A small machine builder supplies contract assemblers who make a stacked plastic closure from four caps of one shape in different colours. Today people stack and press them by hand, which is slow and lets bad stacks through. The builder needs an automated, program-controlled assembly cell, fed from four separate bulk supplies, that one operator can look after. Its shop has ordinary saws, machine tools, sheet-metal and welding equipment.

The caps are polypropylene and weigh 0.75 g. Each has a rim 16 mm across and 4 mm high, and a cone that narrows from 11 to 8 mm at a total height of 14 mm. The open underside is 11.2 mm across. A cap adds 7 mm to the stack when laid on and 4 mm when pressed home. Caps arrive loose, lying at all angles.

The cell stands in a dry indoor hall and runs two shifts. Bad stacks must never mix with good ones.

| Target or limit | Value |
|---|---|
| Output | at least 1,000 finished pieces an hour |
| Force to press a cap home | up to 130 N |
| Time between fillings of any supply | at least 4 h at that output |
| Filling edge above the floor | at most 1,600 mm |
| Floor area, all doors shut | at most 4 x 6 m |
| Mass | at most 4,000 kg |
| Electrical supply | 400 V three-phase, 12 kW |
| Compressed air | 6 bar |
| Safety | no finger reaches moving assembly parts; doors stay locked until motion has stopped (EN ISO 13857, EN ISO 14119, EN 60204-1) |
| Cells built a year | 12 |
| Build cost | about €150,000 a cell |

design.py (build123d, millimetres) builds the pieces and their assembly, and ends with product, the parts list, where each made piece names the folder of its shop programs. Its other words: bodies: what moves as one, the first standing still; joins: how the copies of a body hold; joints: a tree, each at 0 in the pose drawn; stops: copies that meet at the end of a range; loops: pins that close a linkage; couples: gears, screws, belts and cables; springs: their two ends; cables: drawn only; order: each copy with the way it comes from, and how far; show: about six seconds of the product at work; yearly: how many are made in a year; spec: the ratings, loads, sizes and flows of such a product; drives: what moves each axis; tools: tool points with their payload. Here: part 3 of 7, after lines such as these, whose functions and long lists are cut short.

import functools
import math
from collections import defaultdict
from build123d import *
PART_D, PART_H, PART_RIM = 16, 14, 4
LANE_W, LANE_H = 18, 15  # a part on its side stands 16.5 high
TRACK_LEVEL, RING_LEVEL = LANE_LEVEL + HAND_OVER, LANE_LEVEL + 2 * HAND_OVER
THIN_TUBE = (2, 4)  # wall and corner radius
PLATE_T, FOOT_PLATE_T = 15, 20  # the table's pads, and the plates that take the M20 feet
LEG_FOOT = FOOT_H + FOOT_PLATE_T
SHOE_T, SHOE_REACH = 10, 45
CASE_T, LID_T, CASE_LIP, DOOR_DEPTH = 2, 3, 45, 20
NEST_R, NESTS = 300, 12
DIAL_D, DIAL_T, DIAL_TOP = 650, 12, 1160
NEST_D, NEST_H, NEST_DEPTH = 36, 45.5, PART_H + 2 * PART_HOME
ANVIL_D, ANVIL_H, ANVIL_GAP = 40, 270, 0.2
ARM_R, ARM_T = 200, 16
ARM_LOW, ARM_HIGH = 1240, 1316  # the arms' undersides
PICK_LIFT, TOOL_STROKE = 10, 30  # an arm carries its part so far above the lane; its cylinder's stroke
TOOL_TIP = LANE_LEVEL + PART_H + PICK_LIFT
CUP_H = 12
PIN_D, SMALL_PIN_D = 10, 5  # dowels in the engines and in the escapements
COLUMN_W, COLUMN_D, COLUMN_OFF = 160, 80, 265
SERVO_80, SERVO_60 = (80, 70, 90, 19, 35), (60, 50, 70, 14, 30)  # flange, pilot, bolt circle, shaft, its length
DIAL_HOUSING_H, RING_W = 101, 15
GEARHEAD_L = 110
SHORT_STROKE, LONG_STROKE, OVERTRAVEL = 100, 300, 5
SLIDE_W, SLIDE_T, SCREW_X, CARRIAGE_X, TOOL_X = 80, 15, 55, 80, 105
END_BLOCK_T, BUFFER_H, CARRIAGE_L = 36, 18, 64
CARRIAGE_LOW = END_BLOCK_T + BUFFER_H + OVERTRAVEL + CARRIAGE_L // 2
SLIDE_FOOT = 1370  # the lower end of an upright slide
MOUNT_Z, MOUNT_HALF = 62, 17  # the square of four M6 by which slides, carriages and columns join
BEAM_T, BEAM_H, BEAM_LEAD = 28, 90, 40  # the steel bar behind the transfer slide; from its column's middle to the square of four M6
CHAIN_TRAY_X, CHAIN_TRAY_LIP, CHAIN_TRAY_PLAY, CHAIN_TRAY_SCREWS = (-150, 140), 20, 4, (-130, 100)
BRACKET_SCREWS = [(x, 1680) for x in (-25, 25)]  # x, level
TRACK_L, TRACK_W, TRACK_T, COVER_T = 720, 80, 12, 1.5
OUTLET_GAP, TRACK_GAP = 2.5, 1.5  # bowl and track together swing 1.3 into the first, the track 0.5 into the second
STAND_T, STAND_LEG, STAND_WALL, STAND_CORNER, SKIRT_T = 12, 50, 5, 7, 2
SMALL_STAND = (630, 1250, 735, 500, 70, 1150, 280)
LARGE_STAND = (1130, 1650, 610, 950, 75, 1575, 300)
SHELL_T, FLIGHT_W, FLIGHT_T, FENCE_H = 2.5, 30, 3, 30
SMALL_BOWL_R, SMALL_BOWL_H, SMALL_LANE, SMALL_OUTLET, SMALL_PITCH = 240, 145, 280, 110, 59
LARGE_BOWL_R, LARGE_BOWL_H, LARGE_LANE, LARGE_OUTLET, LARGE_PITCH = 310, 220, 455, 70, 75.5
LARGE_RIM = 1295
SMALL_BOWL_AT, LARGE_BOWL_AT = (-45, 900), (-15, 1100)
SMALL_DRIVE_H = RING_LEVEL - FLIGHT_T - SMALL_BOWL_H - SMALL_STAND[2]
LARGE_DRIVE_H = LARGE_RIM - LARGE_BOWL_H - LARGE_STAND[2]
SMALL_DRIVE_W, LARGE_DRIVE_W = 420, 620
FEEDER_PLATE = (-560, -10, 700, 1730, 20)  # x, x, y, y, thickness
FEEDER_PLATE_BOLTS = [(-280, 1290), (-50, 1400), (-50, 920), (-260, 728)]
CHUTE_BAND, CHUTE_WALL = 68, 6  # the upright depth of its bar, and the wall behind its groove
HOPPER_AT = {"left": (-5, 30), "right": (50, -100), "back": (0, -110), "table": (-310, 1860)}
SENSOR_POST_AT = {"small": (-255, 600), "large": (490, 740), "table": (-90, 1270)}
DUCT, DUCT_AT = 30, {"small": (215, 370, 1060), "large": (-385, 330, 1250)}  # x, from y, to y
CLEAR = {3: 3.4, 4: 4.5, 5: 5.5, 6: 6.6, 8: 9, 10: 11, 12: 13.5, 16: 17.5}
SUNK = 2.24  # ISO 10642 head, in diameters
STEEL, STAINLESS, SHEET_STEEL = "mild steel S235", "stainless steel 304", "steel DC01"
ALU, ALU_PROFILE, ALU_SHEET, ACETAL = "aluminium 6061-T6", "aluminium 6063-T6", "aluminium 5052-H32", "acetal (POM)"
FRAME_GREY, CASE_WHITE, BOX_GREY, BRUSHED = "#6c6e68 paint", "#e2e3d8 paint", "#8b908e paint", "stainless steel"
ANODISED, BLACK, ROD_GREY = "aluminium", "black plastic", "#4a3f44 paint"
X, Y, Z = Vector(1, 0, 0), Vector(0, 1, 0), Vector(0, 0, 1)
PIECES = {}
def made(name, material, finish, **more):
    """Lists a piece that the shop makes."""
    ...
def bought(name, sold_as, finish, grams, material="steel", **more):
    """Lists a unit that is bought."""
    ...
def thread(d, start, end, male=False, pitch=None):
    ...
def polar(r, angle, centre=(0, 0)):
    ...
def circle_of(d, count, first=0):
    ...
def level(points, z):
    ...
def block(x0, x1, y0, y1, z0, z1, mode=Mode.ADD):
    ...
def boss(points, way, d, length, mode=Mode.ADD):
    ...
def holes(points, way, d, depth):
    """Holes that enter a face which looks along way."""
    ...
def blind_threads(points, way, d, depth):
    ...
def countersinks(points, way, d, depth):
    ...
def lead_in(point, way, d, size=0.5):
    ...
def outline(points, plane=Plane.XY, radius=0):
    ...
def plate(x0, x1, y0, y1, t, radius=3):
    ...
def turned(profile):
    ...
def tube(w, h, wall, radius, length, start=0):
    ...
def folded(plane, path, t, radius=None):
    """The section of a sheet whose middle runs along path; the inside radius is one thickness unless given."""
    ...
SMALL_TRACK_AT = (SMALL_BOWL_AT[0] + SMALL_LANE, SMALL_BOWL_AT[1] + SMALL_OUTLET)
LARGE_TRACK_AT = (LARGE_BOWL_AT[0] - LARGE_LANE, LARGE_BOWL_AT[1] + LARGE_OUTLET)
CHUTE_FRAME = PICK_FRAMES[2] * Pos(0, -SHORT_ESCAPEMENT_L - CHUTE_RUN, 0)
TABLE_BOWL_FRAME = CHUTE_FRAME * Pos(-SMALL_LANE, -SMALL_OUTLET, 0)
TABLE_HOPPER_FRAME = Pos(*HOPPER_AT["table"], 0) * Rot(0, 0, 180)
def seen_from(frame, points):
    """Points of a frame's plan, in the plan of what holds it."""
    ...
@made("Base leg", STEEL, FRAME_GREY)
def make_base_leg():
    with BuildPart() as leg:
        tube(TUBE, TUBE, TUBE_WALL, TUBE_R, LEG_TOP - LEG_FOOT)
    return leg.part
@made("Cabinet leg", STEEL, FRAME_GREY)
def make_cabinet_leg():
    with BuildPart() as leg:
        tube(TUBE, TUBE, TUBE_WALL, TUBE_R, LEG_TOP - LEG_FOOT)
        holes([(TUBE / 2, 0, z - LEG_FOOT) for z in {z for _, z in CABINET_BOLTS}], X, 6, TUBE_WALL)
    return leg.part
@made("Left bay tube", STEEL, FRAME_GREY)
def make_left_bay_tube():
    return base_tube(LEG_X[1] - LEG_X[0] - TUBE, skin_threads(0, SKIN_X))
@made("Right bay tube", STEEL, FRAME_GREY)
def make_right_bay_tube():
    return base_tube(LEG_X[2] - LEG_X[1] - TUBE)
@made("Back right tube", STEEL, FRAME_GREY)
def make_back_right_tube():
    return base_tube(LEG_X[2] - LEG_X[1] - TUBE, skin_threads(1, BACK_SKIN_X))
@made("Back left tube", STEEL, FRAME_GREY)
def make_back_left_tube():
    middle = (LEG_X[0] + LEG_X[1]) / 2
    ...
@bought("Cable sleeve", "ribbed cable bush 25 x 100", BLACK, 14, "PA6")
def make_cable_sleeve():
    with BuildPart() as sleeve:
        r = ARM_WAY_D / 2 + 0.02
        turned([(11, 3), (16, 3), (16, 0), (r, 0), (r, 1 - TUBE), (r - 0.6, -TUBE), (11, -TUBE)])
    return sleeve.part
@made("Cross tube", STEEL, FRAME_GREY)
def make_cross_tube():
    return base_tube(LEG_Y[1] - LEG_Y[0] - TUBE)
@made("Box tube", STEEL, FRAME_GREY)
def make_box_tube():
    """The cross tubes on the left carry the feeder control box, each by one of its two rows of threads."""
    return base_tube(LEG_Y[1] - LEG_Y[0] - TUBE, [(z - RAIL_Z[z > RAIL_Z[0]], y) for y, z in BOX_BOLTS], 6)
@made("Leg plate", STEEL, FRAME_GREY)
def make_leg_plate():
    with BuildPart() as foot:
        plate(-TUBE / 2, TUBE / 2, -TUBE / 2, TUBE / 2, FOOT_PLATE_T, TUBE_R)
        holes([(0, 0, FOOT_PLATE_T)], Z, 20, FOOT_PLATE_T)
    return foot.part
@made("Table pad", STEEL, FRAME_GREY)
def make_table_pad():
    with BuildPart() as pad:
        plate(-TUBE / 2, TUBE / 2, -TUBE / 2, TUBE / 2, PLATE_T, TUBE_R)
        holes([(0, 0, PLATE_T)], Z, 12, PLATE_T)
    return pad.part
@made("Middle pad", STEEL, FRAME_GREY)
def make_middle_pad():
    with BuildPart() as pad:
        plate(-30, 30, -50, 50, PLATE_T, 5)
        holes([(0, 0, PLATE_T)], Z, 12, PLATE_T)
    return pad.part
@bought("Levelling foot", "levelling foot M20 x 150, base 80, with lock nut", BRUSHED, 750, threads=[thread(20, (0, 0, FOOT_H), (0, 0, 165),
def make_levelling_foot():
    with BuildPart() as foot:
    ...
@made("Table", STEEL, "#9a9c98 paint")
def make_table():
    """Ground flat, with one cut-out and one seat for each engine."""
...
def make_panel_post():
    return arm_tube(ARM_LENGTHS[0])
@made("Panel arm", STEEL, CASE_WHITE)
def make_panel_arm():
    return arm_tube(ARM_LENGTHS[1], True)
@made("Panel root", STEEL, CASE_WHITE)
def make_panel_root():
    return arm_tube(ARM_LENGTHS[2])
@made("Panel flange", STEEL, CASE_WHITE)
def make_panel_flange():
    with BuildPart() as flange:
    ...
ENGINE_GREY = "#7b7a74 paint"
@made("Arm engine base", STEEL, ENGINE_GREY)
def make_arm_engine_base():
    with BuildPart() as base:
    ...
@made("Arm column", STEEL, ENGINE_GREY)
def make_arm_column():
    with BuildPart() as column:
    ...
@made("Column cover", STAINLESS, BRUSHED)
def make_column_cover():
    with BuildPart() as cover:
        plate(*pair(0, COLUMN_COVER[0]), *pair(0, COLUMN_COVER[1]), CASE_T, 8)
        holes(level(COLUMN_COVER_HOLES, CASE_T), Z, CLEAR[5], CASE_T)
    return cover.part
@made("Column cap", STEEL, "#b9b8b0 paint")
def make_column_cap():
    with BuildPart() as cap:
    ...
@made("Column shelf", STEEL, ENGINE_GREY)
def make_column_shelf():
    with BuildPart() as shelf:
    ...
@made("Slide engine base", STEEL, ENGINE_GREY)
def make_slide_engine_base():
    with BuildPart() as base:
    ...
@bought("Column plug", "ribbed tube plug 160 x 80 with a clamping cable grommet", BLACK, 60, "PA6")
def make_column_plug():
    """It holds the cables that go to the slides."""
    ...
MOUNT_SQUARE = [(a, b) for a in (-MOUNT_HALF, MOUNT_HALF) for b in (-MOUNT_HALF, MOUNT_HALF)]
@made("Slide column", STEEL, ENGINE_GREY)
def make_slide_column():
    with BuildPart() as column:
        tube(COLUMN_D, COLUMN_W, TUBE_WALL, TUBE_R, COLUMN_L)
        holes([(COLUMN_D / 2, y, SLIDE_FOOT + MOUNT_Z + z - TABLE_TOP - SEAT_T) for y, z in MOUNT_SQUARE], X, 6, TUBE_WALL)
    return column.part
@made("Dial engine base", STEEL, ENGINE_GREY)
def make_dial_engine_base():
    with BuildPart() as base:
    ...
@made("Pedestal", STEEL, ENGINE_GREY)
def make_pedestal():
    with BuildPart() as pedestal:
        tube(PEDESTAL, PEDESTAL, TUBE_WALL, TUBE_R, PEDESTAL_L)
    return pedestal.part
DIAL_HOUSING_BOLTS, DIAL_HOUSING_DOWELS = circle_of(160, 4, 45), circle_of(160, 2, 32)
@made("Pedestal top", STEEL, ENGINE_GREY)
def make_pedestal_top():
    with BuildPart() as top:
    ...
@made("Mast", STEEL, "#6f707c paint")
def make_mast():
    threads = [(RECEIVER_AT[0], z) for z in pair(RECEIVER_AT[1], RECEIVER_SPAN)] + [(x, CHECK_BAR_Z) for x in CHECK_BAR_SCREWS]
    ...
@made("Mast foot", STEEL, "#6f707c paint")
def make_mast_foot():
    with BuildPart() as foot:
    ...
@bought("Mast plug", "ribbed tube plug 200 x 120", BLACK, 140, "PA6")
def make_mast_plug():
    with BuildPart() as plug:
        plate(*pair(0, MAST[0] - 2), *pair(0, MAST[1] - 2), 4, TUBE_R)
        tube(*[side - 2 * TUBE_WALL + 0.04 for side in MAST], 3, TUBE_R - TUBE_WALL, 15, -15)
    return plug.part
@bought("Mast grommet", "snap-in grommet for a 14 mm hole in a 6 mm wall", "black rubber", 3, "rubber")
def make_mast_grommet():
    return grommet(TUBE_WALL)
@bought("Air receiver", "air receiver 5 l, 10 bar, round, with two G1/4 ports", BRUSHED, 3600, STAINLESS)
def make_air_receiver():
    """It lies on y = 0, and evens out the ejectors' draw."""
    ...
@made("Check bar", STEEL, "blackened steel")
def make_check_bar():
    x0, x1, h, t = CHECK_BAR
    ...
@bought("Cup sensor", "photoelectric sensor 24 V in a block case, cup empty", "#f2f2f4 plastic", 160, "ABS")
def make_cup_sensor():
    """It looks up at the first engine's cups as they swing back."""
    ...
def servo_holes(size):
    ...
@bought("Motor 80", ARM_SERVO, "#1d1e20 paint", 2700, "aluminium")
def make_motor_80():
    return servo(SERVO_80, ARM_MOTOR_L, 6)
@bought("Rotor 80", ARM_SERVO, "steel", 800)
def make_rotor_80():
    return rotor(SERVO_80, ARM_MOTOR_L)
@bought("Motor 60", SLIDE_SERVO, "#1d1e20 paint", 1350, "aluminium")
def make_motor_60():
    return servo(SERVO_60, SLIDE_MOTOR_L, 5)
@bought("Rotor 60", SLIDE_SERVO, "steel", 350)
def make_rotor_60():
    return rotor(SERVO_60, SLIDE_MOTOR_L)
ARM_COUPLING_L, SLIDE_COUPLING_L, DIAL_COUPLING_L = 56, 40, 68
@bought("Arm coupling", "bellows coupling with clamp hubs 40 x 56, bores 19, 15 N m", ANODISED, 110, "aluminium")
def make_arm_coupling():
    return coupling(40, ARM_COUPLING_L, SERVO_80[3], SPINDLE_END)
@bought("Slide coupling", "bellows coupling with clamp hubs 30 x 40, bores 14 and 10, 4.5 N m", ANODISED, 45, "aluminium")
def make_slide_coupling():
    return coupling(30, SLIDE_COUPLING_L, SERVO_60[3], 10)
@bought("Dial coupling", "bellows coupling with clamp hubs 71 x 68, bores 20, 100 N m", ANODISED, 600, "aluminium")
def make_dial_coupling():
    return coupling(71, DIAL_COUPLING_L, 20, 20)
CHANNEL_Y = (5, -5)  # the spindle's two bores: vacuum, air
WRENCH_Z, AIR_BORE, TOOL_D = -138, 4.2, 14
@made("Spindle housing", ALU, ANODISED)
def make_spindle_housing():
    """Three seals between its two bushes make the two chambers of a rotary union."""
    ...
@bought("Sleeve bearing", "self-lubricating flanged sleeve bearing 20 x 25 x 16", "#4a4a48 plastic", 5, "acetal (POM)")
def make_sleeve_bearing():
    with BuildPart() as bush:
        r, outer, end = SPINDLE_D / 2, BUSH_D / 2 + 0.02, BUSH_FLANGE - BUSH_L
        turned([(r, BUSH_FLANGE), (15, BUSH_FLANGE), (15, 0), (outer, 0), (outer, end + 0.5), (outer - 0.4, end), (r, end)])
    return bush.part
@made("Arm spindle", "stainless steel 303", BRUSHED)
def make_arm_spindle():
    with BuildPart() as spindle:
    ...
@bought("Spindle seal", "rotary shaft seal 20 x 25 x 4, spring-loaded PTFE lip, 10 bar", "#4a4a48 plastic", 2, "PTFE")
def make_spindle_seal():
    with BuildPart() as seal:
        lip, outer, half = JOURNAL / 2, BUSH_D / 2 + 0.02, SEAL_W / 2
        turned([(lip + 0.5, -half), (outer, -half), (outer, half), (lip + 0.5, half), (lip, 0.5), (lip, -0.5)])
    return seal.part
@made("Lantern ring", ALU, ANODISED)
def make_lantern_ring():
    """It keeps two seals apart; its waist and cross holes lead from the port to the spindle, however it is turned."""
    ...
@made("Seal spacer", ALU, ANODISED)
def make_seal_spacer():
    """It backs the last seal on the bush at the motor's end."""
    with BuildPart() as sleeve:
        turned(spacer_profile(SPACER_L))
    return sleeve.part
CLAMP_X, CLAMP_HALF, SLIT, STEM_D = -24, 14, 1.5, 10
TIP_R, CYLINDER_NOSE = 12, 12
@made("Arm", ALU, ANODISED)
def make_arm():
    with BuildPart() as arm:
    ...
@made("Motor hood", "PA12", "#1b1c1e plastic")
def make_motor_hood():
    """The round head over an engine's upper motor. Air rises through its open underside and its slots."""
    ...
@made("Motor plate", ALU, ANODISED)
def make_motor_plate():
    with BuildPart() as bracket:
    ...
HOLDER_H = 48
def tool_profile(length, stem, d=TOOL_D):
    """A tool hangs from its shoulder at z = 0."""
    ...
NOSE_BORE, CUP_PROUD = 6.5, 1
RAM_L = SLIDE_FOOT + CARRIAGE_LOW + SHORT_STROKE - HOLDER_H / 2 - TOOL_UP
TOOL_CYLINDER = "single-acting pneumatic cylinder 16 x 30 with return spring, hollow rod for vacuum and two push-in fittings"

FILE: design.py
BARREL_D, BARREL_L, PISTON_D, PISTON_T, PISTON_TOP, ROD_D = 20, ARM_HIGH - ARM_LOW - ARM_T, 16, 6, 44, 8
NOSE_FIT = CYLINDER_NOSE - 0.04
ROD_END = TOOL_TIP + CUP_H - ARM_LOW - ARM_T
FITTING_Z, FITTING_REACH = 49, 22


@bought("Tool cylinder", TOOL_CYLINDER, "#e8e8e0 paint", 55, "aluminium")
def make_tool_cylinder():
    with BuildPart() as barrel:
        r, nose, low, high = BARREL_D / 2, NOSE_FIT / 2, -ARM_T, BARREL_L + ARM_T
        turned([(0, low), (nose - 0.5, low), (nose, low + 0.5), (nose, 0), (r, 0), (r, BARREL_L), (nose, BARREL_L), (nose, high - 0.5), (nose - 0.5, high), (0, high)])
        boss([(0, y, FITTING_Z) for y in CHANNEL_Y], -X, 8, FITTING_REACH)
        holes([(0, 0, PISTON_TOP)], Z, PISTON_D + 0.06, PISTON_T + TOOL_STROKE)
        holes([(0, 0, PISTON_TOP)], Z, ROD_D + 0.04, PISTON_TOP - low)
    return barrel.part


@bought("Tool rod", TOOL_CYLINDER, BRUSHED, 22, STAINLESS, threads=[thread(5, (0, 0, ROD_END), (0, 0, ROD_END + 8))])
def make_tool_rod():
    with BuildPart() as rod:
        boss([(0, 0, PISTON_TOP)], -Z, PISTON_D, PISTON_T)
        boss([(0, 0, PISTON_TOP)], -Z, ROD_D, PISTON_TOP - ROD_END)
        holes([(0, 0, ROD_END)], -Z, 5, 8)
    return rod.part


@bought("Suction cup", "bellows suction cup 6, M5 stud", "#e8e8e0 plastic", 2, "aluminium", threads=[thread(5, (0, 0, 0), (0, 0, 5), True)])
def make_suction_cup():
    """Sealed on a part's top, it holds 1.2 N at 0.6 bar."""
    with BuildPart() as cup:
        turned([(1, 5), (2.5, 5), (2.5, 0), (3.1, 0), (3.1, -4), (2, -5), (3, -7), (2, -9), (3, -CUP_H), (2.5, -CUP_H), (1, -9)])
    return cup.part


ELBOW_Z, ELBOW_REACH = 11, 15


@bought("Elbow", "swivel push-in elbow M5 for 4 mm tube", "#2f5fc0 plastic", 5, "brass", threads=[thread(5, (0, 0, 0), (0, 0, -5), True)])
def make_elbow():
    with BuildPart() as elbow:
        turned([(0, -5), (2.5, -5), (2.5, 0), (4.5, 0), (4.5, 16), (0, 16)])
        boss([(0, 0, ELBOW_Z)], X, 8, ELBOW_REACH)
        holes([(0, 0, -5)], -Z, 2.4, ELBOW_Z + 6.5)
        holes([(ELBOW_REACH, 0, ELBOW_Z)], X, 2, ELBOW_REACH)
    return elbow.part


# ---------------------------------------------------------------- rotary engine
# z = 0 is the underside of the housing.

GEARHEAD_BOLTS = circle_of(70, 4, 45)

RING_OUTER_BOLTS, RING_INNER_BOLTS = circle_of(105, 8), circle_of(65, 8)
RING_SEAT = DIAL_HOUSING_H - 5
HUB_T = 12
DIAL_COUPLING_Z = 20  # above the heads of the gearhead's screws
DIAL_WRENCH_Z = pair(DIAL_COUPLING_Z + DIAL_COUPLING_L / 2, 46)  # a key reaches each of the coupling's clamp screws
DIAL_WRENCH_D, DIAL_WRENCH_ANGLE = 22, 112.5  # the key passes aslant, between two of the ring's threads
DIAL_HOUSING = [
    (30.5, 0), (92, 0), (92, 14.5), (91.5, 15), (68, 15), (68, DIAL_HOUSING_H - 0.5), (67.5, DIAL_HOUSING_H), (60.5, DIAL_HOUSING_H),
    (60, DIAL_HOUSING_H - 0.5), (60, RING_SEAT), (44, RING_SEAT), (44, 12), (30, 12), (30, 0.5),
]  # fmt: skip


@made("Dial housing", ALU, ANODISED)
def make_dial_housing():
    with BuildPart() as housing:
        turned(DIAL_HOUSING)
        holes(level(DIAL_HOUSING_BOLTS, 15), Z, CLEAR[8], 15)
        holes(level(GEARHEAD_BOLTS, 12), Z, CLEAR[6], 12)
        blind_threads(level(RING_OUTER_BOLTS, RING_SEAT), Z, 5, 13)
        holes(level(DIAL_HOUSING_DOWELS, 15), Z, PIN_D, 15)
        way = Vector(*polar(1, DIAL_WRENCH_ANGLE))
        holes([way * 68 + Z * z for z in DIAL_WRENCH_Z], way, DIAL_WRENCH_D, 28)
    return housing.part


GEARHEAD = "planetary gearbox 10:1, size 80, 38 N m rated, 100 N m peak"
GEARHEAD_THREADS = [thread(6, (x, y, 0), (x, y, -12)) for x, y in GEARHEAD_BOLTS] + [thread(6, (x, y, -GEARHEAD_L), (x, y, 15 - GEARHEAD_L)) for x, y in servo_holes(SERVO_80)]


@bought("Gearhead", GEARHEAD, "steel", 1700, threads=GEARHEAD_THREADS)
def make_gearhead():
    with BuildPart() as case:
        turned([(0, 3), (29.5, 3), (29.985, 2.5), (29.985, 0), (40, 0), (40, -GEARHEAD_L), (0, -GEARHEAD_L)])
        block(-40, 40, -40, 40, -GEARHEAD_L, 20 - GEARHEAD_L)
        holes([(0, 0, 3)], Z, 20.1, 23)
        holes([(0, 0, -20)], Z, 50.1, 40)
        holes([(0, 0, -60)], Z, 32.1, GEARHEAD_L - 71.95)
        holes([(0, 0, -GEARHEAD_L)], -Z, 26, 12)
        holes([(0, 0, -GEARHEAD_L)], -Z, SERVO_80[1], 4)
        holes(level(GEARHEAD_BOLTS, 0), Z, 6, 12)
        holes(level(servo_holes(SERVO_80), -GEARHEAD_L), -Z, 6, 15)
    return case.part


@bought("Planet carrier", GEARHEAD, "steel", 600)
def make_planet_carrier():
    with BuildPart() as carrier:
        turned([(0, -59.95), (25, -59.95), (25, -20.05), (10, -20.05), (10, 39.5), (9.5, 40), (0, 40)])
        block(0, 12, -2.5, 2.5, 16, 38)
    return carrier.part


@bought("Sun pinion", GEARHEAD, "steel", 150)
def make_sun_pinion():
    with BuildPart() as sun:
        start = 12 - GEARHEAD_L
        boss([(0, 0, start)], Z, 32, -60.05 - start)
        holes([(0, 0, start)], -Z, SERVO_80[3], 24)
        block(0, SERVO_80[3] / 2 + 2.2, -2.5, 2.5, start, start + 24, Mode.SUBTRACT)
    return sun.part


RING_BEARING = "crossed roller bearing RU85, 55 x 120 x 15, sealed"


@bought("Outer ring", RING_BEARING, "steel", 620)
def make_outer_ring():
    with BuildPart() as ring:
        turned([(42.55, 0), (59.5, 0), (60, 0.5), (60, RING_W), (42.55, RING_W), (42.55, 10.5), (45.55, 7.5), (42.55, 4.5)])
        holes(level(RING_OUTER_BOLTS, RING_W), Z, CLEAR[5], RING_W)
        holes(level(RING_OUTER_BOLTS, RING_W), Z, 9.5, 5.5)
    return ring.part


@bought("Inner ring", RING_BEARING, "steel", 380, threads=[thread(5, (x, y, RING_W), (x, y, 0)) for x, y in RING_INNER_BOLTS])
def make_inner_ring():
    with BuildPart() as ring:
        turned([(27.5, 0), (42.5, 0), (42.5, 4.5), (45.5, 7.5), (42.5, 10.5), (42.5, RING_W), (28, RING_W), (27.5, RING_W - 0.5)])
        holes(level(RING_INNER_BOLTS, RING_W), Z, 5, RING_W)
    return ring.part


DIAL_PILOT = 25
DIAL_HUB = [
    (0, HUB_T + 10), (DIAL_PILOT / 2 - 0.5, HUB_T + 10), (DIAL_PILOT / 2 - 0.02, HUB_T + 9.5), (DIAL_PILOT / 2 - 0.02, HUB_T), (41, HUB_T), (41, 0),
    (27.48, 0), (27.48, -11.5), (27, -12), (10, -12), (10, -62.5), (9.5, -63), (0, -63),
]  # fmt: skip


@made("Dial hub", "steel C45", "blackened steel")
def make_dial_hub():
    with BuildPart() as hub:
        turned(DIAL_HUB)
        holes(level(RING_INNER_BOLTS, HUB_T), Z, CLEAR[5], HUB_T)
    return hub.part


NEST_AT = circle_of(2 * NEST_R, NESTS)


@made("Dial", ALU, ANODISED)
def make_dial():
    with BuildPart() as dial:
        with BuildSketch():
            Circle(DIAL_D / 2)
            with PolarLocations(175, 6):
                Circle(60, mode=Mode.SUBTRACT)
        extrude(amount=DIAL_T)
        holes([(0, 0, DIAL_T)], Z, DIAL_PILOT, DIAL_T)
        holes(level(RING_INNER_BOLTS, DIAL_T), Z, CLEAR[5], DIAL_T)
        holes(level(NEST_AT, DIAL_T), Z, 5, DIAL_T)
    return dial.part


ANVIL = [(0, 0), (ANVIL_D / 2 - 0.5, 0), (ANVIL_D / 2, 0.5), (ANVIL_D / 2, ANVIL_H - 0.5), (ANVIL_D / 2 - 0.5, ANVIL_H), (0, ANVIL_H)]


@made("Anvil", STEEL, "blackened steel")
def make_anvil():
    """A bolt in its top is set just under the dial, and takes the pressing force to the table."""
    with BuildPart() as anvil:
        turned(ANVIL)
        blind_threads([(0, 0, 0)], -Z, 12, 26)
        blind_threads([(0, 0, ANVIL_H)], Z, 12, 26)
    return anvil.part


POCKET_D = PART_D + 0.6
NEST = [
    (CLEAR[5] / 2, 0), (NEST_D / 2 - 0.5, 0), (NEST_D / 2, 0.5), (NEST_D / 2, NEST_H - 1), (NEST_D / 2 - 1, NEST_H), (POCKET_D / 2 + 3, NEST_H),
    (POCKET_D / 2, NEST_H - 4), (POCKET_D / 2, NEST_H - NEST_DEPTH), (SUNK * 2.5, NEST_H - NEST_DEPTH), (CLEAR[5] / 2, NEST_H - NEST_DEPTH - 2.85),
]  # fmt: skip


@made("Nest", ACETAL, "white plastic")
def make_nest():
    with BuildPart() as nest:
        turned(NEST)
    return nest.part


# ---------------------------------------------------------------- linear engines
# A slide runs along z from its lower end; x = 0 is the face that carries the rail.

RAIL_START, RAIL_H, RUNNER_L, RUNNER_X = END_BLOCK_T + 5, 17.5, 76, 30
RUNNER_HOLES = [(y, z) for y in (-26.5, 26.5) for z in (-20, 20)]  # size 20 flange runner
MOTOR_BLOCK_T, CAP_T = 15, 5
NUT_HOLES = [polar(19, angle, (SCREW_X, 0)) for angle in (90, 135, 225, 270)]
CAP_HOLES = [(SCREW_X + x, y) for x in (-15, 15) for y in (-15, 15)]
BLOCK_BOLT_Y = (-20, 20)
BLOCK_BOLTS = [(y, z) for y in BLOCK_BOLT_Y for z in pair(END_BLOCK_T / 2, 18)]  # 1500 N on the screw pull each with 1.4 kN at most
BEAM_BOLTS = [(y, z) for y in (-30, 30) for z in (190, 310, 510)]  # along the long slide
BUFFER_D, RELIEF_D, RELIEF_DEPTH = 12, 48, 5  # the relief lets the heads on the ball nut pass while the buffers give
BUFFER_AT = [(SCREW_X + x, y) for x, y in ((18, 25), (-18, -25), (18, -25), (-18, 25))]
BUFFERS = {SHORT_STROKE: 2, LONG_STROKE: 4}  # at each end
RELIEF_MOUTH = 24  # where the relief opens to the end block's outer face
THRUST_W, THRUST_PROUD = 15.9, 0.2  # bearing 3201 holds the screw at the motor's end; it stands proud, so that the cap clamps it
FAR_W, FAR_FLOAT = 10, 3  # bearing 6201 floats at the far end, clear of the cap and of its seat's floor
END_SEAT = THRUST_W - THRUST_PROUD


def thrust_z(stroke):
    return CARRIAGE_LOW + stroke + OVERTRAVEL + CARRIAGE_L / 2 + BUFFER_H


def slide_length(stroke):
    return thrust_z(stroke) + END_BLOCK_T + 62


def rail_holes(stroke):
    return [RAIL_START + 40 + 60 * k - 20 * (stroke == LONG_STROKE) for k in range(stroke // 50 + 1)]


def slide_base(stroke):
    with BuildPart() as base:
        block(-SLIDE_T, 0, -SLIDE_W / 2, SLIDE_W / 2, 0, slide_length(stroke))
        holes([(0, 0, z) for z in rail_holes(stroke)], X, 5, SLIDE_T)
        countersinks([(0, y, MOUNT_Z + z) for y, z in MOUNT_SQUARE], X, 6, SLIDE_T)
        countersinks([(-SLIDE_T, y, start + z) for y, z in BLOCK_BOLTS for start in (0, thrust_z(stroke))], -X, 6, SLIDE_T)
        countersinks([(-SLIDE_T, y, slide_length(stroke) - MOTOR_BLOCK_T / 2) for y in BLOCK_BOLT_Y], -X, 5, SLIDE_T)
        if stroke == LONG_STROKE:
            countersinks([(0, y, z) for y, z in BEAM_BOLTS], X, 6, SLIDE_T)
        else:
            holes([(0, y, z - SLIDE_FOOT) for y, z in BRACKET_SCREWS], X, 5, SLIDE_T)  # for the chain bracket; the press leaves them free
    return base.part


@made("Short slide base", ALU, ANODISED)
def make_short_slide_base():
    return slide_base(SHORT_STROKE)


@made("Long slide base", ALU, ANODISED)
def make_long_slide_base():
    return slide_base(LONG_STROKE)


@made("Transfer beam", STEEL, ENGINE_GREY)
def make_transfer_beam():
    """Welded across its column, it backs the long slide from end to end: 150 N on the pick tube twist it by 0.2 mrad."""
    with BuildPart() as beam:
        block(-SLIDE_T - BEAM_T, -SLIDE_T, -BEAM_H / 2, BEAM_H / 2, MOUNT_Z - BEAM_LEAD - COLUMN_W / 2, BEAM_BOLTS[-1][1] + 20)
        holes([(-SLIDE_T, y, z) for y, z in BEAM_BOLTS + [(y, MOUNT_Z + z) for y, z in MOUNT_SQUARE]], X, 6, BEAM_T)
        blind_threads([(-SLIDE_T - BEAM_T / 2, BEAM_H / 2, CARRIAGE_LOW + LONG_STROKE + x) for x in CHAIN_TRAY_SCREWS], Y, 5, 12)
    return beam.part


def rail_section(play):
    half = [(0, 10), (7, 10), (9, 8), (12, 8), (14, 10), (RAIL_H + play, 10)]
    return [(x, y + play) for x, y in half] + [(x, -y - play) for x, y in half[::-1]]


def guide_rail(stroke):
    with BuildPart() as rail:
        extrude(outline(rail_section(0), Plane.XY.offset(RAIL_START)), stroke + 100, dir=Z)
        holes([(RAIL_H, 0, z) for z in rail_holes(stroke)], X, 6, RAIL_H)
        holes([(RAIL_H, 0, z) for z in rail_holes(stroke)], X, 9.5, 8.5)
    return rail.part


@bought("Short rail", "profile rail size 20, 200 long", "steel", 440)
def make_short_rail():
    return guide_rail(SHORT_STROKE)


@bought("Long rail", "profile rail size 20, 400 long", "steel", 880)
def make_long_rail():
    return guide_rail(LONG_STROKE)


@bought("Runner", "flange runner block size 20 with wipers", "steel", 400, threads=[thread(6, (RUNNER_X, y, z), (RUNNER_X - 10, y, z)) for y, z in RUNNER_HOLES])
def make_runner():
    with BuildPart() as runner:
        block(4.6, RUNNER_X - 1, -21, 21, -RUNNER_L / 2, RUNNER_L / 2)
        block(RUNNER_X - 10, RUNNER_X, -31.5, 31.5, -25.5, 25.5)
        extrude(outline(rail_section(0.03), Plane.XY.offset(-RUNNER_L / 2)), RUNNER_L, dir=Z, mode=Mode.SUBTRACT)
        holes([(RUNNER_X, y, z) for y, z in RUNNER_HOLES], X, 6, 10)
    return runner.part


CARRIAGE_SEAT = 42  # under the heads of the runner's screws


@made("Carriage", ALU, ANODISED)
def make_carriage():
    with BuildPart() as carriage:
        block(RUNNER_X, CARRIAGE_X, -35, 35, -CARRIAGE_L / 2, CARRIAGE_L / 2)
        holes([(SCREW_X, 0, CARRIAGE_L / 2)], Z, 28, CARRIAGE_L)
        lead_in((SCREW_X, 0, CARRIAGE_L / 2), Z, 28)
        blind_threads(level(NUT_HOLES, CARRIAGE_L / 2), Z, 5, 12)
        holes([(CARRIAGE_X, y, z) for y, z in RUNNER_HOLES], X, CLEAR[6], CARRIAGE_X - RUNNER_X)
        holes([(CARRIAGE_X, y, z) for y, z in RUNNER_HOLES], X, 11, CARRIAGE_X - RUNNER_X - CARRIAGE_SEAT)
        blind_threads([(CARRIAGE_X, y, z) for y, z in MOUNT_SQUARE], X, 6, 12)
    return carriage.part


def ball_screw(stroke):
    with BuildPart() as screw:
        top = thrust_z(stroke) + END_BLOCK_T
        far, near = FAR_FLOAT + FAR_W, top - END_SEAT
        turned([(0, 0), (5.5, 0), (6, 0.5), (6, far), (8, far), (8, near), (6, near), (6, top + 10), (5, top + 10), (5, top + 28.5), (4.5, top + 29), (0, top + 29)])
    return screw.part


def screw_thread(stroke):
    top = thrust_z(stroke) + END_BLOCK_T
    return [thread(12, (0, 0, top), (0, 0, top + 10), True, 1)]


def ball_nut():
    with BuildPart() as nut:
        turned([(8.03, 10), (24, 10), (24, 0), (13.98, 0), (13.98, -46.5), (13.5, -47), (8.03, -47)])
        for side in (-1, 1):
            block(side * 20, side * 25, -25, 25, 0, 10, Mode.SUBTRACT)
        holes([(x - SCREW_X, y, 10) for x, y in NUT_HOLES], Z, CLEAR[5], 10)
    return nut.part


SHORT_SET, LONG_SET = "ball screw 16 x 10 with flange nut, ends machined, 311 long", "ball screw 16 x 20 with flange nut, ends machined, 511 long"


@bought("Short ball screw", SHORT_SET, "steel", 435, threads=screw_thread(SHORT_STROKE))
def make_short_ball_screw():
    return ball_screw(SHORT_STROKE)


@bought("Long ball screw", LONG_SET, "steel", 745, threads=screw_thread(LONG_STROKE))
def make_long_ball_screw():
    return ball_screw(LONG_STROKE)


@bought("Short ball nut", SHORT_SET, "steel", 240)
def make_short_ball_nut():
    return ball_nut()


@bought("Long ball nut", LONG_SET, "steel", 240)
def make_long_ball_nut():
    return ball_nut()


@made("End block", ALU, ANODISED)
def make_end_block():
    """Its seat takes a 3201 or a 6201 bearing."""
    with BuildPart() as end:
        block(0, CARRIAGE_X - 1, -32, 32, 0, END_BLOCK_T)
        holes([(SCREW_X, 0, END_BLOCK_T)], Z, 26, END_BLOCK_T)
        holes([(SCREW_X, 0, END_BLOCK_T)], Z, 32, END_SEAT)
        lead_in((SCREW_X, 0, END_BLOCK_T), Z, 32)
        blind_threads(level(CAP_HOLES, END_BLOCK_T), Z, 4, 13)
        with BuildSketch(), Locations((SCREW_X, 0)):
            Circle(RELIEF_D / 2)
            Rectangle(RELIEF_D, RELIEF_MOUTH, align=(Align.MIN, Align.CENTER))
        extrude(amount=RELIEF_DEPTH, mode=Mode.SUBTRACT)
        blind_threads(level(BUFFER_AT, 0), -Z, 4, 10)
        blind_threads([(0, y, z) for y, z in BLOCK_BOLTS], -X, 6, 17)
    return end.part


@bought("Buffer", "polyurethane end buffer 12 x 18, M4 stud", BLACK, 4, "TPU", threads=[thread(4, (0, 0, 0), (0, 0, -8), True)])
def make_buffer():
    with BuildPart() as buffer:
        turned([(0, -8), (2, -8), (2, 0), (BUFFER_D / 2, 0), (BUFFER_D / 2, BUFFER_H - 1), (BUFFER_D / 2 - 1, BUFFER_H), (0, BUFFER_H)])
    return buffer.part


@made("Bearing cap", STAINLESS, BRUSHED)
def make_bearing_cap():
    with BuildPart() as cap:
        plate(SCREW_X - 21, SCREW_X + 21, -29, 29, CAP_T, 6)
        holes([(SCREW_X, 0, CAP_T)], Z, 26, CAP_T)
        holes(level(CAP_HOLES, CAP_T), Z, CLEAR[4], CAP_T)
    return cap.part


@made("Motor block", ALU, ANODISED)
def make_motor_block():
    with BuildPart() as mount:
        block(0, SCREW_X + 35, -35, 35, 0, MOTOR_BLOCK_T)
        holes([(SCREW_X, 0, MOTOR_BLOCK_T)], Z, SERVO_60[1], MOTOR_BLOCK_T)
        lead_in((SCREW_X, 0, MOTOR_BLOCK_T), Z, SERVO_60[1])
        holes([(SCREW_X + x, y, MOTOR_BLOCK_T) for x, y in servo_holes(SERVO_60)], Z, 5, MOTOR_BLOCK_T)
        blind_threads([(0, y, MOTOR_BLOCK_T / 2) for y in BLOCK_BOLT_Y], -X, 5, 13)
    return mount.part


BALL_CIRCLE, BALL_D = 22, 6  # a row of balls is drawn as one bead on the outer ring
FAR_ROWS, THRUST_ROWS = [FAR_W / 2], pair(THRUST_W / 2, 7)


def outer_race(width, rows):
    with BuildPart() as ring:
        turned([(9.3, 0), (15.7, 0), (16, 0.3), (16, width - 0.3), (15.7, width), (9.3, width)])
        with Locations(*[(0, 0, z) for z in rows]):
            Torus(BALL_CIRCLE / 2, BALL_D / 2)
    return ring.part


def inner_race(width, rows):
    with BuildPart() as ring:
        turned([(6, 0), (9.2, 0), (9.2, width), (6, width)])
        with Locations(*[(0, 0, z) for z in rows]):
            Torus(BALL_CIRCLE / 2, BALL_D / 2 + 0.1, mode=Mode.SUBTRACT)
    return ring.part

PIECES["Bearing outer ring"] = PIECES["Bearing inner ring"] = {"bought": "BEARING 6201"}


@functools.cache
def make_bearing_outer_ring():
    return outer_race(FAR_W, FAR_ROWS)


@functools.cache
def make_bearing_inner_ring():
    return inner_race(FAR_W, FAR_ROWS)


THRUST_BEARING = "double-row angular contact ball bearing 3201, 12 x 32 x 15.9, sealed"


@bought("Thrust outer ring", THRUST_BEARING, "steel", 42)
def make_thrust_outer_ring():
    return outer_race(THRUST_W, THRUST_ROWS)


@bought("Thrust inner ring", THRUST_BEARING, "steel", 16)
def make_thrust_inner_ring():
    return inner_race(THRUST_W, THRUST_ROWS)


@bought("Lock nut", "slotted lock nut M12 x 1", "blackened steel", 8, threads=[thread(12, (0, 0, 0), (0, 0, 8), pitch=1)])
def make_lock_nut():
    with BuildPart() as nut:
        turned([(6, 0), (9, 0), (9, 3.5), (10.5, 3.5), (10.5, 8), (6, 8)])
        with PolarLocations(10.5, 4), Locations((0, 0, 6)):
            Box(3, 3, 5, mode=Mode.SUBTRACT)
    return nut.part


@made("Tool holder", ALU, ANODISED)
def make_tool_holder():
    with BuildPart() as holder:
        block(CARRIAGE_X, TOOL_X + 12, -26, 26, -HOLDER_H / 2, HOLDER_H / 2)
        holes([(TOOL_X, 0, HOLDER_H / 2)], Z, STEM_D, HOLDER_H)
        holes([(TOOL_X + 12, y, z) for y, z in MOUNT_SQUARE], X, CLEAR[6], 40)
        holes([(TOOL_X + 12, y, z) for y, z in MOUNT_SQUARE], X, 11, 7)
        holes([(TOOL_X + 12, 0, 0)], X, 4, 12)
    return holder.part


@made("Ram", "stainless steel 303", BRUSHED)
def make_ram():
    with BuildPart() as ram:
        turned(tool_profile(RAM_L, HOLDER_H))
    return ram.part


@made("Pick tube", ALU, ANODISED)
def make_pick_tube():
    """Its rim presses the last part home, with the cup drawn back inside it; then the cup lifts the finished piece."""
    length, recess = RAM_L - CUP_PROUD, CUP_H - CUP_PROUD
    with BuildPart() as tool:
        turned(tool_profile(length, HOLDER_H))
        holes([(0, 0, HOLDER_H)], Z, AIR_BORE, length + HOLDER_H)
        holes([(0, 0, HOLDER_H)], Z, 5, 8)
        holes([(0, 0, -length)], -Z, 5, recess + 8)
        holes([(0, 0, -length)], -Z, NOSE_BORE, recess)
    return tool.part


# ---------------------------------------------------------------- feeder stands

RISER_T = 10
RISER_BOLTS = [(x, y) for x in (-42, 42) for y in (110, 215)]
HOPPER_BOLTS = [(x, y) for x in (-100, 100) for y in (250, 340)]


def drive_bolts(width):
    return [(x, y) for x in (15 - width / 2, width / 2 - 15) for y in (15 - width / 2, width / 2 - 15)]


def shifted(points, by):
    return [(x + by[0], y + by[1]) for x, y in points]


def stand_legs(stand):
    _, _, _, w, y0, y1, _ = stand
    inset = SKIRT_T + STAND_LEG / 2
    return w / 2 - inset, y0 + inset, y1 - inset


STUD_X, STUD_ALONG = 200, 165  # a deck's earth stud, from its hopper, under the junction box
DECK_STUDS = {name: shifted([(side * STUD_X, STUD_ALONG)], HOPPER_AT[name])[0] for name, side in (("left", 1), ("right", -1), ("back", 1))}
DECK_STUDS["table"] = seen_from(TABLE_HOPPER_FRAME, [(STUD_X, STUD_ALONG)])[0]


def stand_top(stand, threads, feeders):
    with BuildPart() as top:
        plate(-stand[0] / 2, stand[0] / 2, 0, stand[1], STAND_T, 5)
        holes(level(threads, STAND_T), Z, 8, STAND_T)
        holes(level([DECK_STUDS[name] for name in feeders], STAND_T), Z, 6, STAND_T)
    return top.part


@made("Small stand top", STAINLESS, BRUSHED)
def make_small_stand_top():
    threads = shifted(drive_bolts(SMALL_DRIVE_W), SMALL_BOWL_AT) + shifted(RISER_BOLTS, SMALL_TRACK_AT) + shifted([(0, SHOE_REACH)], SENSOR_POST_AT["small"])
    return stand_top(SMALL_STAND, threads + shifted(HOPPER_BOLTS, HOPPER_AT["left"]) + shifted(HOPPER_BOLTS, HOPPER_AT["back"]), ("left", "back"))


@made("Large stand top", STAINLESS, BRUSHED)
def make_large_stand_top():
    threads = shifted(drive_bolts(LARGE_DRIVE_W), LARGE_BOWL_AT) + shifted(RISER_BOLTS, LARGE_TRACK_AT) + shifted([(0, SHOE_REACH)], SENSOR_POST_AT["large"])
    return stand_top(LARGE_STAND, threads + shifted(HOPPER_BOLTS, HOPPER_AT["right"]), ("right",))


def stand_tube(length):
    with BuildPart() as bar:
        tube(STAND_LEG, STAND_LEG, STAND_WALL, STAND_CORNER, length)
        holes([(-STAND_LEG / 2, 0, length * 0.75)], -X, 6, STAND_WALL)
    return bar.part


def stand_tubes(stand):
    """The lengths of a leg, a side rail and an end rail."""
    x, y0, y1 = stand_legs(stand)
    return stand[2] - STAND_T - LEG_FOOT, y1 - y0 - STAND_LEG, 2 * x - STAND_LEG


@made("Small stand leg", STAINLESS, BRUSHED)
def make_small_stand_leg():
    return stand_tube(stand_tubes(SMALL_STAND)[0])


@made("Small side rail", STAINLESS, BRUSHED)
def make_small_side_rail():
    return stand_tube(stand_tubes(SMALL_STAND)[1])


@made("Small end rail", STAINLESS, BRUSHED)
def make_small_end_rail():
    return stand_tube(stand_tubes(SMALL_STAND)[2])


@made("Large stand leg", STAINLESS, BRUSHED)
def make_large_stand_leg():
    return stand_tube(stand_tubes(LARGE_STAND)[0])


@made("Large side rail", STAINLESS, BRUSHED)
def make_large_side_rail():
    return stand_tube(stand_tubes(LARGE_STAND)[1])


@made("Large end rail", STAINLESS, BRUSHED)
def make_large_end_rail():
    return stand_tube(stand_tubes(LARGE_STAND)[2])


FOOT_OFF = 52


@made("Foot plate", STAINLESS, BRUSHED)
def make_foot_plate():
    with BuildPart() as foot:
        plate(-33, FOOT_OFF + 28, -33, 33, FOOT_PLATE_T, 6)
        holes([(FOOT_OFF, 0, FOOT_PLATE_T)], Z, 20, FOOT_PLATE_T)
    return foot.part


def skirt(stand):
    """One side and one end, about the skirt's middle."""
    _, _, top, w, y0, y1, low = stand
    x, y = (w - SKIRT_T) / 2, (y1 - y0 - SKIRT_T) / 2
    with BuildPart() as sheet:
        extrude(folded(Plane.XY, [(x, y - SKIRT_T / 2), (x, -y), (-w / 2, -y)], SKIRT_T), top - STAND_T - low, dir=Z)
    return sheet.part


@made("Small skirt", STAINLESS, BRUSHED)
def make_small_skirt():
    return skirt(SMALL_STAND)


@made("Large skirt", STAINLESS, BRUSHED)
def make_large_skirt():
    return skirt(LARGE_STAND)


def duct(size):
    with BuildPart() as pipe:
        tube(DUCT, DUCT, *THIN_TUBE, DUCT_AT[size][2] - DUCT_AT[size][1])
    return pipe.part


@made("Small duct", STAINLESS, BRUSHED)
def make_small_duct():
    return duct("small")


@made("Large duct", STAINLESS, BRUSHED)
def make_large_duct():
    return duct("large")


@bought("Duct bush", "ribbed cable bush for square tube 30 x 2", BLACK, 4, "PA6")
def make_duct_bush():
    with BuildPart() as bush:
        inner = DUCT - 2 * THIN_TUBE[0]
        tube(DUCT - 1, DUCT - 1, 2.7, 4, 2)
        tube(inner + 0.04, inner + 0.04, 1.22, 2, 8, -8)
    return bush.part


TABLE_BOWL_AT = seen_from(TABLE_BOWL_FRAME, [(0, 0)])[0]
CHUTE_LEG = 40
CHUTE_LEG_AT = (LANE_W / 2 + CHUTE_WALL + CHUTE_LEG / 2, 60)
CHUTE_LEG_HOLES = shifted([(-35, 0), (35, 0)], CHUTE_LEG_AT)


@made("Feeder plate", STEEL, FRAME_GREY)
def make_feeder_plate():
    x0, x1, y0, y1, t = FEEDER_PLATE
    with BuildPart() as base:
        plate(x0, x1, y0, y1, t, 10)
        holes(level(FEEDER_PLATE_BOLTS, t), Z, CLEAR[12], t)
        threads = shifted(drive_bolts(SMALL_DRIVE_W), TABLE_BOWL_AT) + seen_from(TABLE_HOPPER_FRAME, HOPPER_BOLTS) + shifted([(0, SHOE_REACH)], SENSOR_POST_AT["table"])
        holes(level(threads + seen_from(CHUTE_FRAME, CHUTE_LEG_HOLES), t), Z, 8, t)
        holes(level([DECK_STUDS["table"]], t), Z, 6, t)
    return base.part


# ---------------------------------------------------------------- bowls
# z = 0 is the shell's underside. The small bowls feed counter-clockwise, the large one clockwise.

DRIVE_TOP_T, DRIVE_SOLE_T = 28, 10
BOWL_SCREWS = circle_of(90, 6)  # six M12 at 40 kN grip 2200 N m; the large bowl's swing asks 1100
SMALL_DRIVE, LARGE_DRIVE = "vibratory bowl drive 420, 230 V 400 W, 60 Hz", "vibratory bowl drive 620, 230 V 900 W, 60 Hz"


def bowl_drive(w, h, hand):
    """Sole plate, rubber feet, counter mass, magnet and four leaning spring packs."""
    with BuildPart() as drive:
        plate(-w / 2, w / 2, -w / 2, w / 2, DRIVE_SOLE_T, 10)
        holes(level(drive_bolts(w), DRIVE_SOLE_T), Z, CLEAR[8], DRIVE_SOLE_T)
        boss(level(circle_of(w * 0.9, 4, 45), DRIVE_SOLE_T), Z, 50, 25)
        mass = w / 2 - 35
        extrude(outline([(-mass, -mass), (mass, -mass), (mass, mass), (-mass, mass)], Plane.XY.offset(35), 30), 65, dir=Z)
        boss([(0, 0, 100)], Z, w * 0.3, h - 170)
        top, lean = h - DRIVE_TOP_T - 1, hand * (h - 130) * math.tan(math.radians(10))
        for k in range(4):
            side = Plane(Rot(0, 0, 90 * k) * Plane.YZ.offset(w * 0.25).location)
            extrude(outline([(lean - 9, 100), (lean + 9, 100), (9 - lean, top), (-9 - lean, top)], side), 50, dir=side.z_dir)
            extrude(outline([(lean - 30, 100), (lean + 30, 100), (lean + 22, 150), (lean - 38, 150)], side.offset(-4)), 58, dir=side.z_dir)
        holes([(0, 0, h - 70)], Z, 50.1, 40)
        boss([(mass - 40, -mass, 68)], -Y, 24, 16)
    return drive.part


def bowl_mount(w):
    """The plate that the springs carry, with the armature; its face is z = 0."""
    with BuildPart() as mount:
        r = w * 0.25 + 55
        turned([(0, 0), (r, 0), (r, -DRIVE_TOP_T), (45, -DRIVE_TOP_T), (45, -69.5), (25, -69.5), (25, -105), (0, -105)])
        holes([(0, 0, 0)], Z, 16, 35)
        holes(level(BOWL_SCREWS, 0), Z, 12, 25)
    return mount.part


MOUNT_THREAD = [thread(16, (0, 0, 0), (0, 0, -35)), *[thread(12, (x, y, 0), (x, y, -25)) for x, y in BOWL_SCREWS]]


@bought("Small bowl drive", SMALL_DRIVE, "#5d5b54 paint", 52000, "cast iron")
def make_small_bowl_drive():
    return bowl_drive(SMALL_DRIVE_W, SMALL_DRIVE_H, 1)


@bought("Small bowl mount", SMALL_DRIVE, ANODISED, 6000, "aluminium", threads=MOUNT_THREAD)
def make_small_bowl_mount():
    return bowl_mount(SMALL_DRIVE_W)


@bought("Large bowl drive", LARGE_DRIVE, "#5d5b54 paint", 135000, "cast iron")
def make_large_bowl_drive():
    return bowl_drive(LARGE_DRIVE_W, LARGE_DRIVE_H, -1)


@bought("Large bowl mount", LARGE_DRIVE, ANODISED, 11000, "aluminium", threads=MOUNT_THREAD)
def make_large_bowl_mount():
    return bowl_mount(LARGE_DRIVE_W)


SHELL_CORNER, CONE_T, CONE_RISE, BOSS_D, BOSS_H, WELD_GAP = 8, 1.5, 18, 120, 30, 0.2


def shell_path(r, h):
    return [(CLEAR[16] / 2, SHELL_T / 2), (r + SHELL_T / 2, SHELL_T / 2), (r + SHELL_T / 2, h)]


def cone_path(r):
    """The domed floor, drawn upside down."""
    return [(BOSS_D / 2 + WELD_GAP, 0), (70, 0), (r - 45, CONE_RISE), (r - WELD_GAP / 4, CONE_RISE)]


def pan_path(r, outer):
    return [(r + SHELL_T + WELD_GAP, 0), (outer - CASE_T / 2, 0), (outer - CASE_T / 2, PAN_H)]


SMALL_PAN_R, PAN_H = 305, 45


def spun(path, t, radius):
    with BuildPart() as shell:
        revolve(folded(Plane.XZ, path, t, radius), Axis.Z)
    return shell.part


# Parts that drop into the return pan are led back through a window, onto the flight of a small bowl and the floor of the large one.
PAN_DROP, RETURN_D, RETURN_RISE, GUIDE_LEAN, RETURN_GUIDE_H = {"Small": 85, "Large": 100}, 32, 11, 35, 25
RETURN_ANGLE, RETURN_GUIDE_L = {"Small": 250, "Large": 161}, {"Small": 72, "Large": 204}
RING_Z = {"Small": SMALL_BOWL_H, "Large": RING_LEVEL - FLIGHT_T - LARGE_RIM + LARGE_BOWL_H}


def bowl_shell(size, r, h):
    with BuildPart() as shell:
        add(spun(shell_path(r, h), SHELL_T, SHELL_CORNER))
        way = Vector(*polar(1, RETURN_ANGLE[size]))
        holes([way * (r + SHELL_T) + Z * (RING_Z[size] - PAN_DROP[size] + RETURN_RISE)], way, RETURN_D, 2 * SHELL_T)
        holes(level(BOWL_SCREWS, SHELL_T), Z, CLEAR[12], SHELL_T)
    return shell.part


@made("Small bowl", STAINLESS, BRUSHED)
def make_small_bowl():
    return bowl_shell("Small", SMALL_BOWL_R, SMALL_BOWL_H)


@made("Large bowl", STAINLESS, BRUSHED)
def make_large_bowl():
    return bowl_shell("Large", LARGE_BOWL_R, LARGE_BOWL_H)


def strip(length, height):
    with BuildPart() as bar:
        block(0, length, -CASE_T / 2, CASE_T / 2, 0, height)
    return bar.part


@made("Small return guide", STAINLESS, BRUSHED)
def make_small_return_guide():
    return strip(RETURN_GUIDE_L["Small"], RETURN_GUIDE_H)


@made("Large return guide", STAINLESS, BRUSHED)
def make_large_return_guide():
    return strip(RETURN_GUIDE_L["Large"], RETURN_GUIDE_H)


RAMP_L, RAMP_W, RAMP_T, RAMP_SLOPE, RAMP_EDGE = 44, 28, 4, 6, 0.3


@made("Ramp", STAINLESS, BRUSHED)
def make_ramp():
    """Ground to a feather edge, it leads the parts from the floor onto the flight; it rises along y."""
    with BuildPart() as ramp:
        knee = (RAMP_T - RAMP_EDGE) / math.tan(math.radians(RAMP_SLOPE))
        extrude(outline([(0, 0), (RAMP_L, 0), (RAMP_L, RAMP_T), (knee, RAMP_T), (0, RAMP_EDGE)], Plane.YZ.offset(-RAMP_W / 2)), RAMP_W, dir=X)
    return ramp.part


@made("Small bowl floor", STAINLESS, BRUSHED)
def make_small_bowl_floor():
    return spun(cone_path(SMALL_BOWL_R), CONE_T, SHELL_CORNER)


@made("Large bowl floor", STAINLESS, BRUSHED)
def make_large_bowl_floor():
    return spun(cone_path(LARGE_BOWL_R), CONE_T, SHELL_CORNER)


@made("Small return pan", STAINLESS, BRUSHED)
def make_small_return_pan():
    return spun(pan_path(SMALL_BOWL_R, SMALL_PAN_R), CASE_T, SHELL_CORNER)


@made("Large return pan", STAINLESS, BRUSHED)
def make_large_return_pan():
    """The floor of the deep pan under the sorting quarter; its tip runs in along the return guide."""
    inner, far = TOOLING["Large"][0], 2 * LARGE_LANE
    corners = [(0, 0), polar(far, -FENCE_ANGLE["Large"]), (far, 8), (LARGE_LANE + 10, 8), polar(inner + 8, 186 - RETURN_ANGLE["Large"])]
    floor = ring_opening(inner, fence_r(LARGE_LANE) + 4, (-FENCE_OFF, 0), corners)
    with BuildPart() as pan:
        extrude(handed(floor, "Large"), CASE_T / 2, both=True)
    return pan.part


PAN_WALL_H = PAN_DROP["Large"] - CASE_T / 2
WEIGHT_T, WEIGHT_H, WEIGHT_ARC, WEIGHT_AT, WEIGHT_Z = 20, 80, 90, 5, 15


@made("Large pan wall", STAINLESS, BRUSHED)
def make_large_pan_wall():
    """It stands under the fence, and makes a box of pan and top track."""
    with BuildPart() as bar:
        x0, x1 = pair(FENCE_OFF - fence_r(LARGE_LANE), CASE_T)
        revolve(outline([(x0, 0), (x1, 0), (x1, PAN_WALL_H), (x0, PAN_WALL_H)], Plane.XZ), Axis((FENCE_OFF, 0, 0), (0, 0, 1)), FENCE_ANGLE["Large"])
    return bar.part


@made("Balance weight", STAINLESS, BRUSHED)
def make_balance_weight():
    """It lies on the large bowl's wall across from the tooling."""
    with BuildPart() as bar:
        x0, x1 = TOOLING["Large"][0], TOOLING["Large"][0] + WEIGHT_T
        revolve(outline([(x0, 0), (x1, 0), (x1, WEIGHT_H), (x0, WEIGHT_H)], Plane.XZ), Axis.Z, WEIGHT_ARC)
    return bar.part


BOWL_BOSS = [(CLEAR[16] / 2, 0), (BOSS_D / 2, 0), (BOSS_D / 2, BOSS_H - 1), (BOSS_D / 2 - 1, BOSS_H), (CLEAR[16] / 2, BOSS_H)]


@made("Bowl boss", STAINLESS, BRUSHED)
def make_bowl_boss():
    with BuildPart() as centre:
        turned(BOWL_BOSS)
        holes(level(BOWL_SCREWS, BOSS_H), Z, CLEAR[12], BOSS_H)
    return centre.part


# flights: radius, pitch, turns, hand
SMALL_FLIGHT = (SMALL_BOWL_R - WELD_GAP - FLIGHT_W / 2, SMALL_PITCH, 2.25, 1)
LARGE_FLIGHT = (LARGE_BOWL_R - WELD_GAP - FLIGHT_W / 2, LARGE_PITCH, 2.75, -1)
OUTER_FLIGHT = (LARGE_BOWL_R + SHELL_T + WELD_GAP + FLIGHT_W / 2, 187.5, 0.5, 1)
OUTER_WALL, OUTER_WALL_H = (OUTER_FLIGHT[0] + (FLIGHT_W + CASE_T) / 2 + WELD_GAP, *OUTER_FLIGHT[1:]), 15
LANDING_AT, LANDING_ANGLE, FENCE_ANGLE = 165, 40, {"Small": 300, "Large": 78}
ARRIVAL = LANDING_AT - LANDING_ANGLE - OUTER_FLIGHT[2] * 360  # where the outer flight comes down on the large top track


def flight(r, pitch, turns, hand, w=FLIGHT_W, h=FLIGHT_T, plumb_ends=False):
    """A flat bar wound on edge; it rises from the x axis."""
    with BuildPart() as bar:
        path = Helix(pitch, pitch * turns, r, lefthand=hand < 0, mode=Mode.PRIVATE)
        with BuildSketch(Plane(path @ 0, x_dir=X, z_dir=Y * hand if plumb_ends else path % 0)):
            Rectangle(w, h)
        sweep(path=path, is_frenet=True)
    return bar.part


@made("Small flight", STAINLESS, BRUSHED)
def make_small_flight():
    return flight(*SMALL_FLIGHT)


@made("Large flight", STAINLESS, BRUSHED)
def make_large_flight():
    return flight(*LARGE_FLIGHT)


@made("Outer flight", STAINLESS, BRUSHED)
def make_outer_flight():
    return flight(*OUTER_FLIGHT)


@made("Outer flight wall", STAINLESS, BRUSHED)
def make_outer_flight_wall():
    return flight(*OUTER_WALL, CASE_T, OUTER_WALL_H, plumb_ends=True)


# The tooling of a bowl is drawn for the counter-clockwise hand, with the outlet at 0 degrees, and mirrored for the other.
# The twist drives the parts in circles. The entry rail pushes them out beyond the lane's radius; the fence is off centre and closes in
# on them, so that they bear on it all along the drop window. There the ledge is too narrow for a second row, the selector pushes a part
# that is rim up 3 off the fence and so over the ledge's edge, and the wiper sweeps off one that lies on its side. These, and the surplus
# before a full track, fall into the return pan. The rest leave between the fence and the inner rail, under a cover.
FENCE_OFF, LEDGE, DROP_L, DROP_END = 16, 9.5, 300, 40
SELECTOR, SELECTOR_Z = (235, 155, 1, 3), 11  # its start and end before the outlet, and its widths there; its underside
WIPER = (135, 65, 1, 20)
RAIL_FLARE, RAIL_FLARE_R = 20, 100
# the top track's inner radius, the lane's radius, the outlet's length, the hand, the radius at which the entry rail starts
TOOLING = {
    "Small": (SMALL_BOWL_R, SMALL_LANE, SMALL_OUTLET - OUTLET_GAP, 1, SMALL_BOWL_R - FLIGHT_W + CASE_T),
    "Large": (LARGE_BOWL_R + SHELL_T + WELD_GAP, LARGE_LANE, LARGE_OUTLET - OUTLET_GAP, -1, LARGE_BOWL_R + 2 * SHELL_T),
}
LANDING_RAIL_R = LARGE_BOWL_R - FLIGHT_W + CASE_T
BRACE_ANGLES = (-78, -45)  # under the large top track


def fence_r(lane):
    """About the fence's own centre."""
    return lane + LANE_W / 2 + CASE_T / 2 + FENCE_OFF


def handed(sketch, size):
    return sketch if TOOLING[size][3] > 0 else sketch.mirror(Plane.YZ)


def ring_opening(inner, outer, centre, corners):
    """What lies between two circles and inside the corners."""
    with BuildSketch(mode=Mode.PRIVATE) as opening:
        with Locations(centre):
            Circle(outer)
        Polygon(*corners, align=None, mode=Mode.INTERSECT)
        Circle(inner, mode=Mode.SUBTRACT)
    return opening.sketch


def top_track(size):
    """The ring, on the large bowl a third of one, that carries the tooling, with its drop window and its straight outlet."""
    inner, lane, outlet, _, _ = TOOLING[size]
    outer, centre, far = fence_r(lane) + 4, (-FENCE_OFF, 0), 2 * lane
    edge, start = lane - TRACK_W / 2 - SIDE_T - 4, -math.degrees(DROP_L / lane)
    openings = [ring_opening(inner + 6, fence_r(lane) - CASE_T / 2 - LEDGE, centre, [polar(lane / 2, start), polar(far, start), (far, -DROP_END), (lane / 2, -DROP_END)])]
    with BuildSketch() as plan:
        with Locations(centre):
            Circle(outer)
        Polygon((edge, 0), (outer - FENCE_OFF, 0), (outer - FENCE_OFF, outlet), (edge, outlet), align=None)
        Polygon((edge, outlet), (far, outlet), (far, far), (edge, far), align=None, mode=Mode.SUBTRACT)
        Circle(inner, mode=Mode.SUBTRACT)
        if size == "Small":
            Polygon((-0.5, inner - FLIGHT_W), (-0.5, inner + 20), polar(inner + 20, 110), polar(inner + 20, 90 + LANDING_ANGLE), polar(inner + 1, 90 + LANDING_ANGLE), align=None)
        else:
            first, reach = -182 - ARRIVAL, OUTER_WALL[0] + 6
            mouth = polar(reach, first)
            Polygon((0, 0), mouth, polar(far, first + 92, mouth), (far, outlet), (edge, outlet), polar(inner + 12, 6), align=None, mode=Mode.INTERSECT)
        add(openings, mode=Mode.SUBTRACT)
    with BuildPart() as ring:
        extrude(handed(plan.sketch, size), FLIGHT_T, dir=Z)
    return ring.part


@made("Small top track", STAINLESS, BRUSHED)
def make_small_top_track():
    return top_track("Small")


@made("Large top track", STAINLESS, BRUSHED)
def make_large_top_track():
    return top_track("Large")


@made("Ring brace", STAINLESS, BRUSHED)
def make_ring_brace():
    """A gusset between the large bowl's shell and its top track; the parts in the pan pass under it."""
    x0, x1 = LARGE_BOWL_R + SHELL_T, LARGE_LANE
    with BuildPart() as brace:
        extrude(outline([(x0, 0), (x1, 0), (x1, -12), (x0, -60)], Plane.XZ), CASE_T / 2, both=True)
    return brace.part
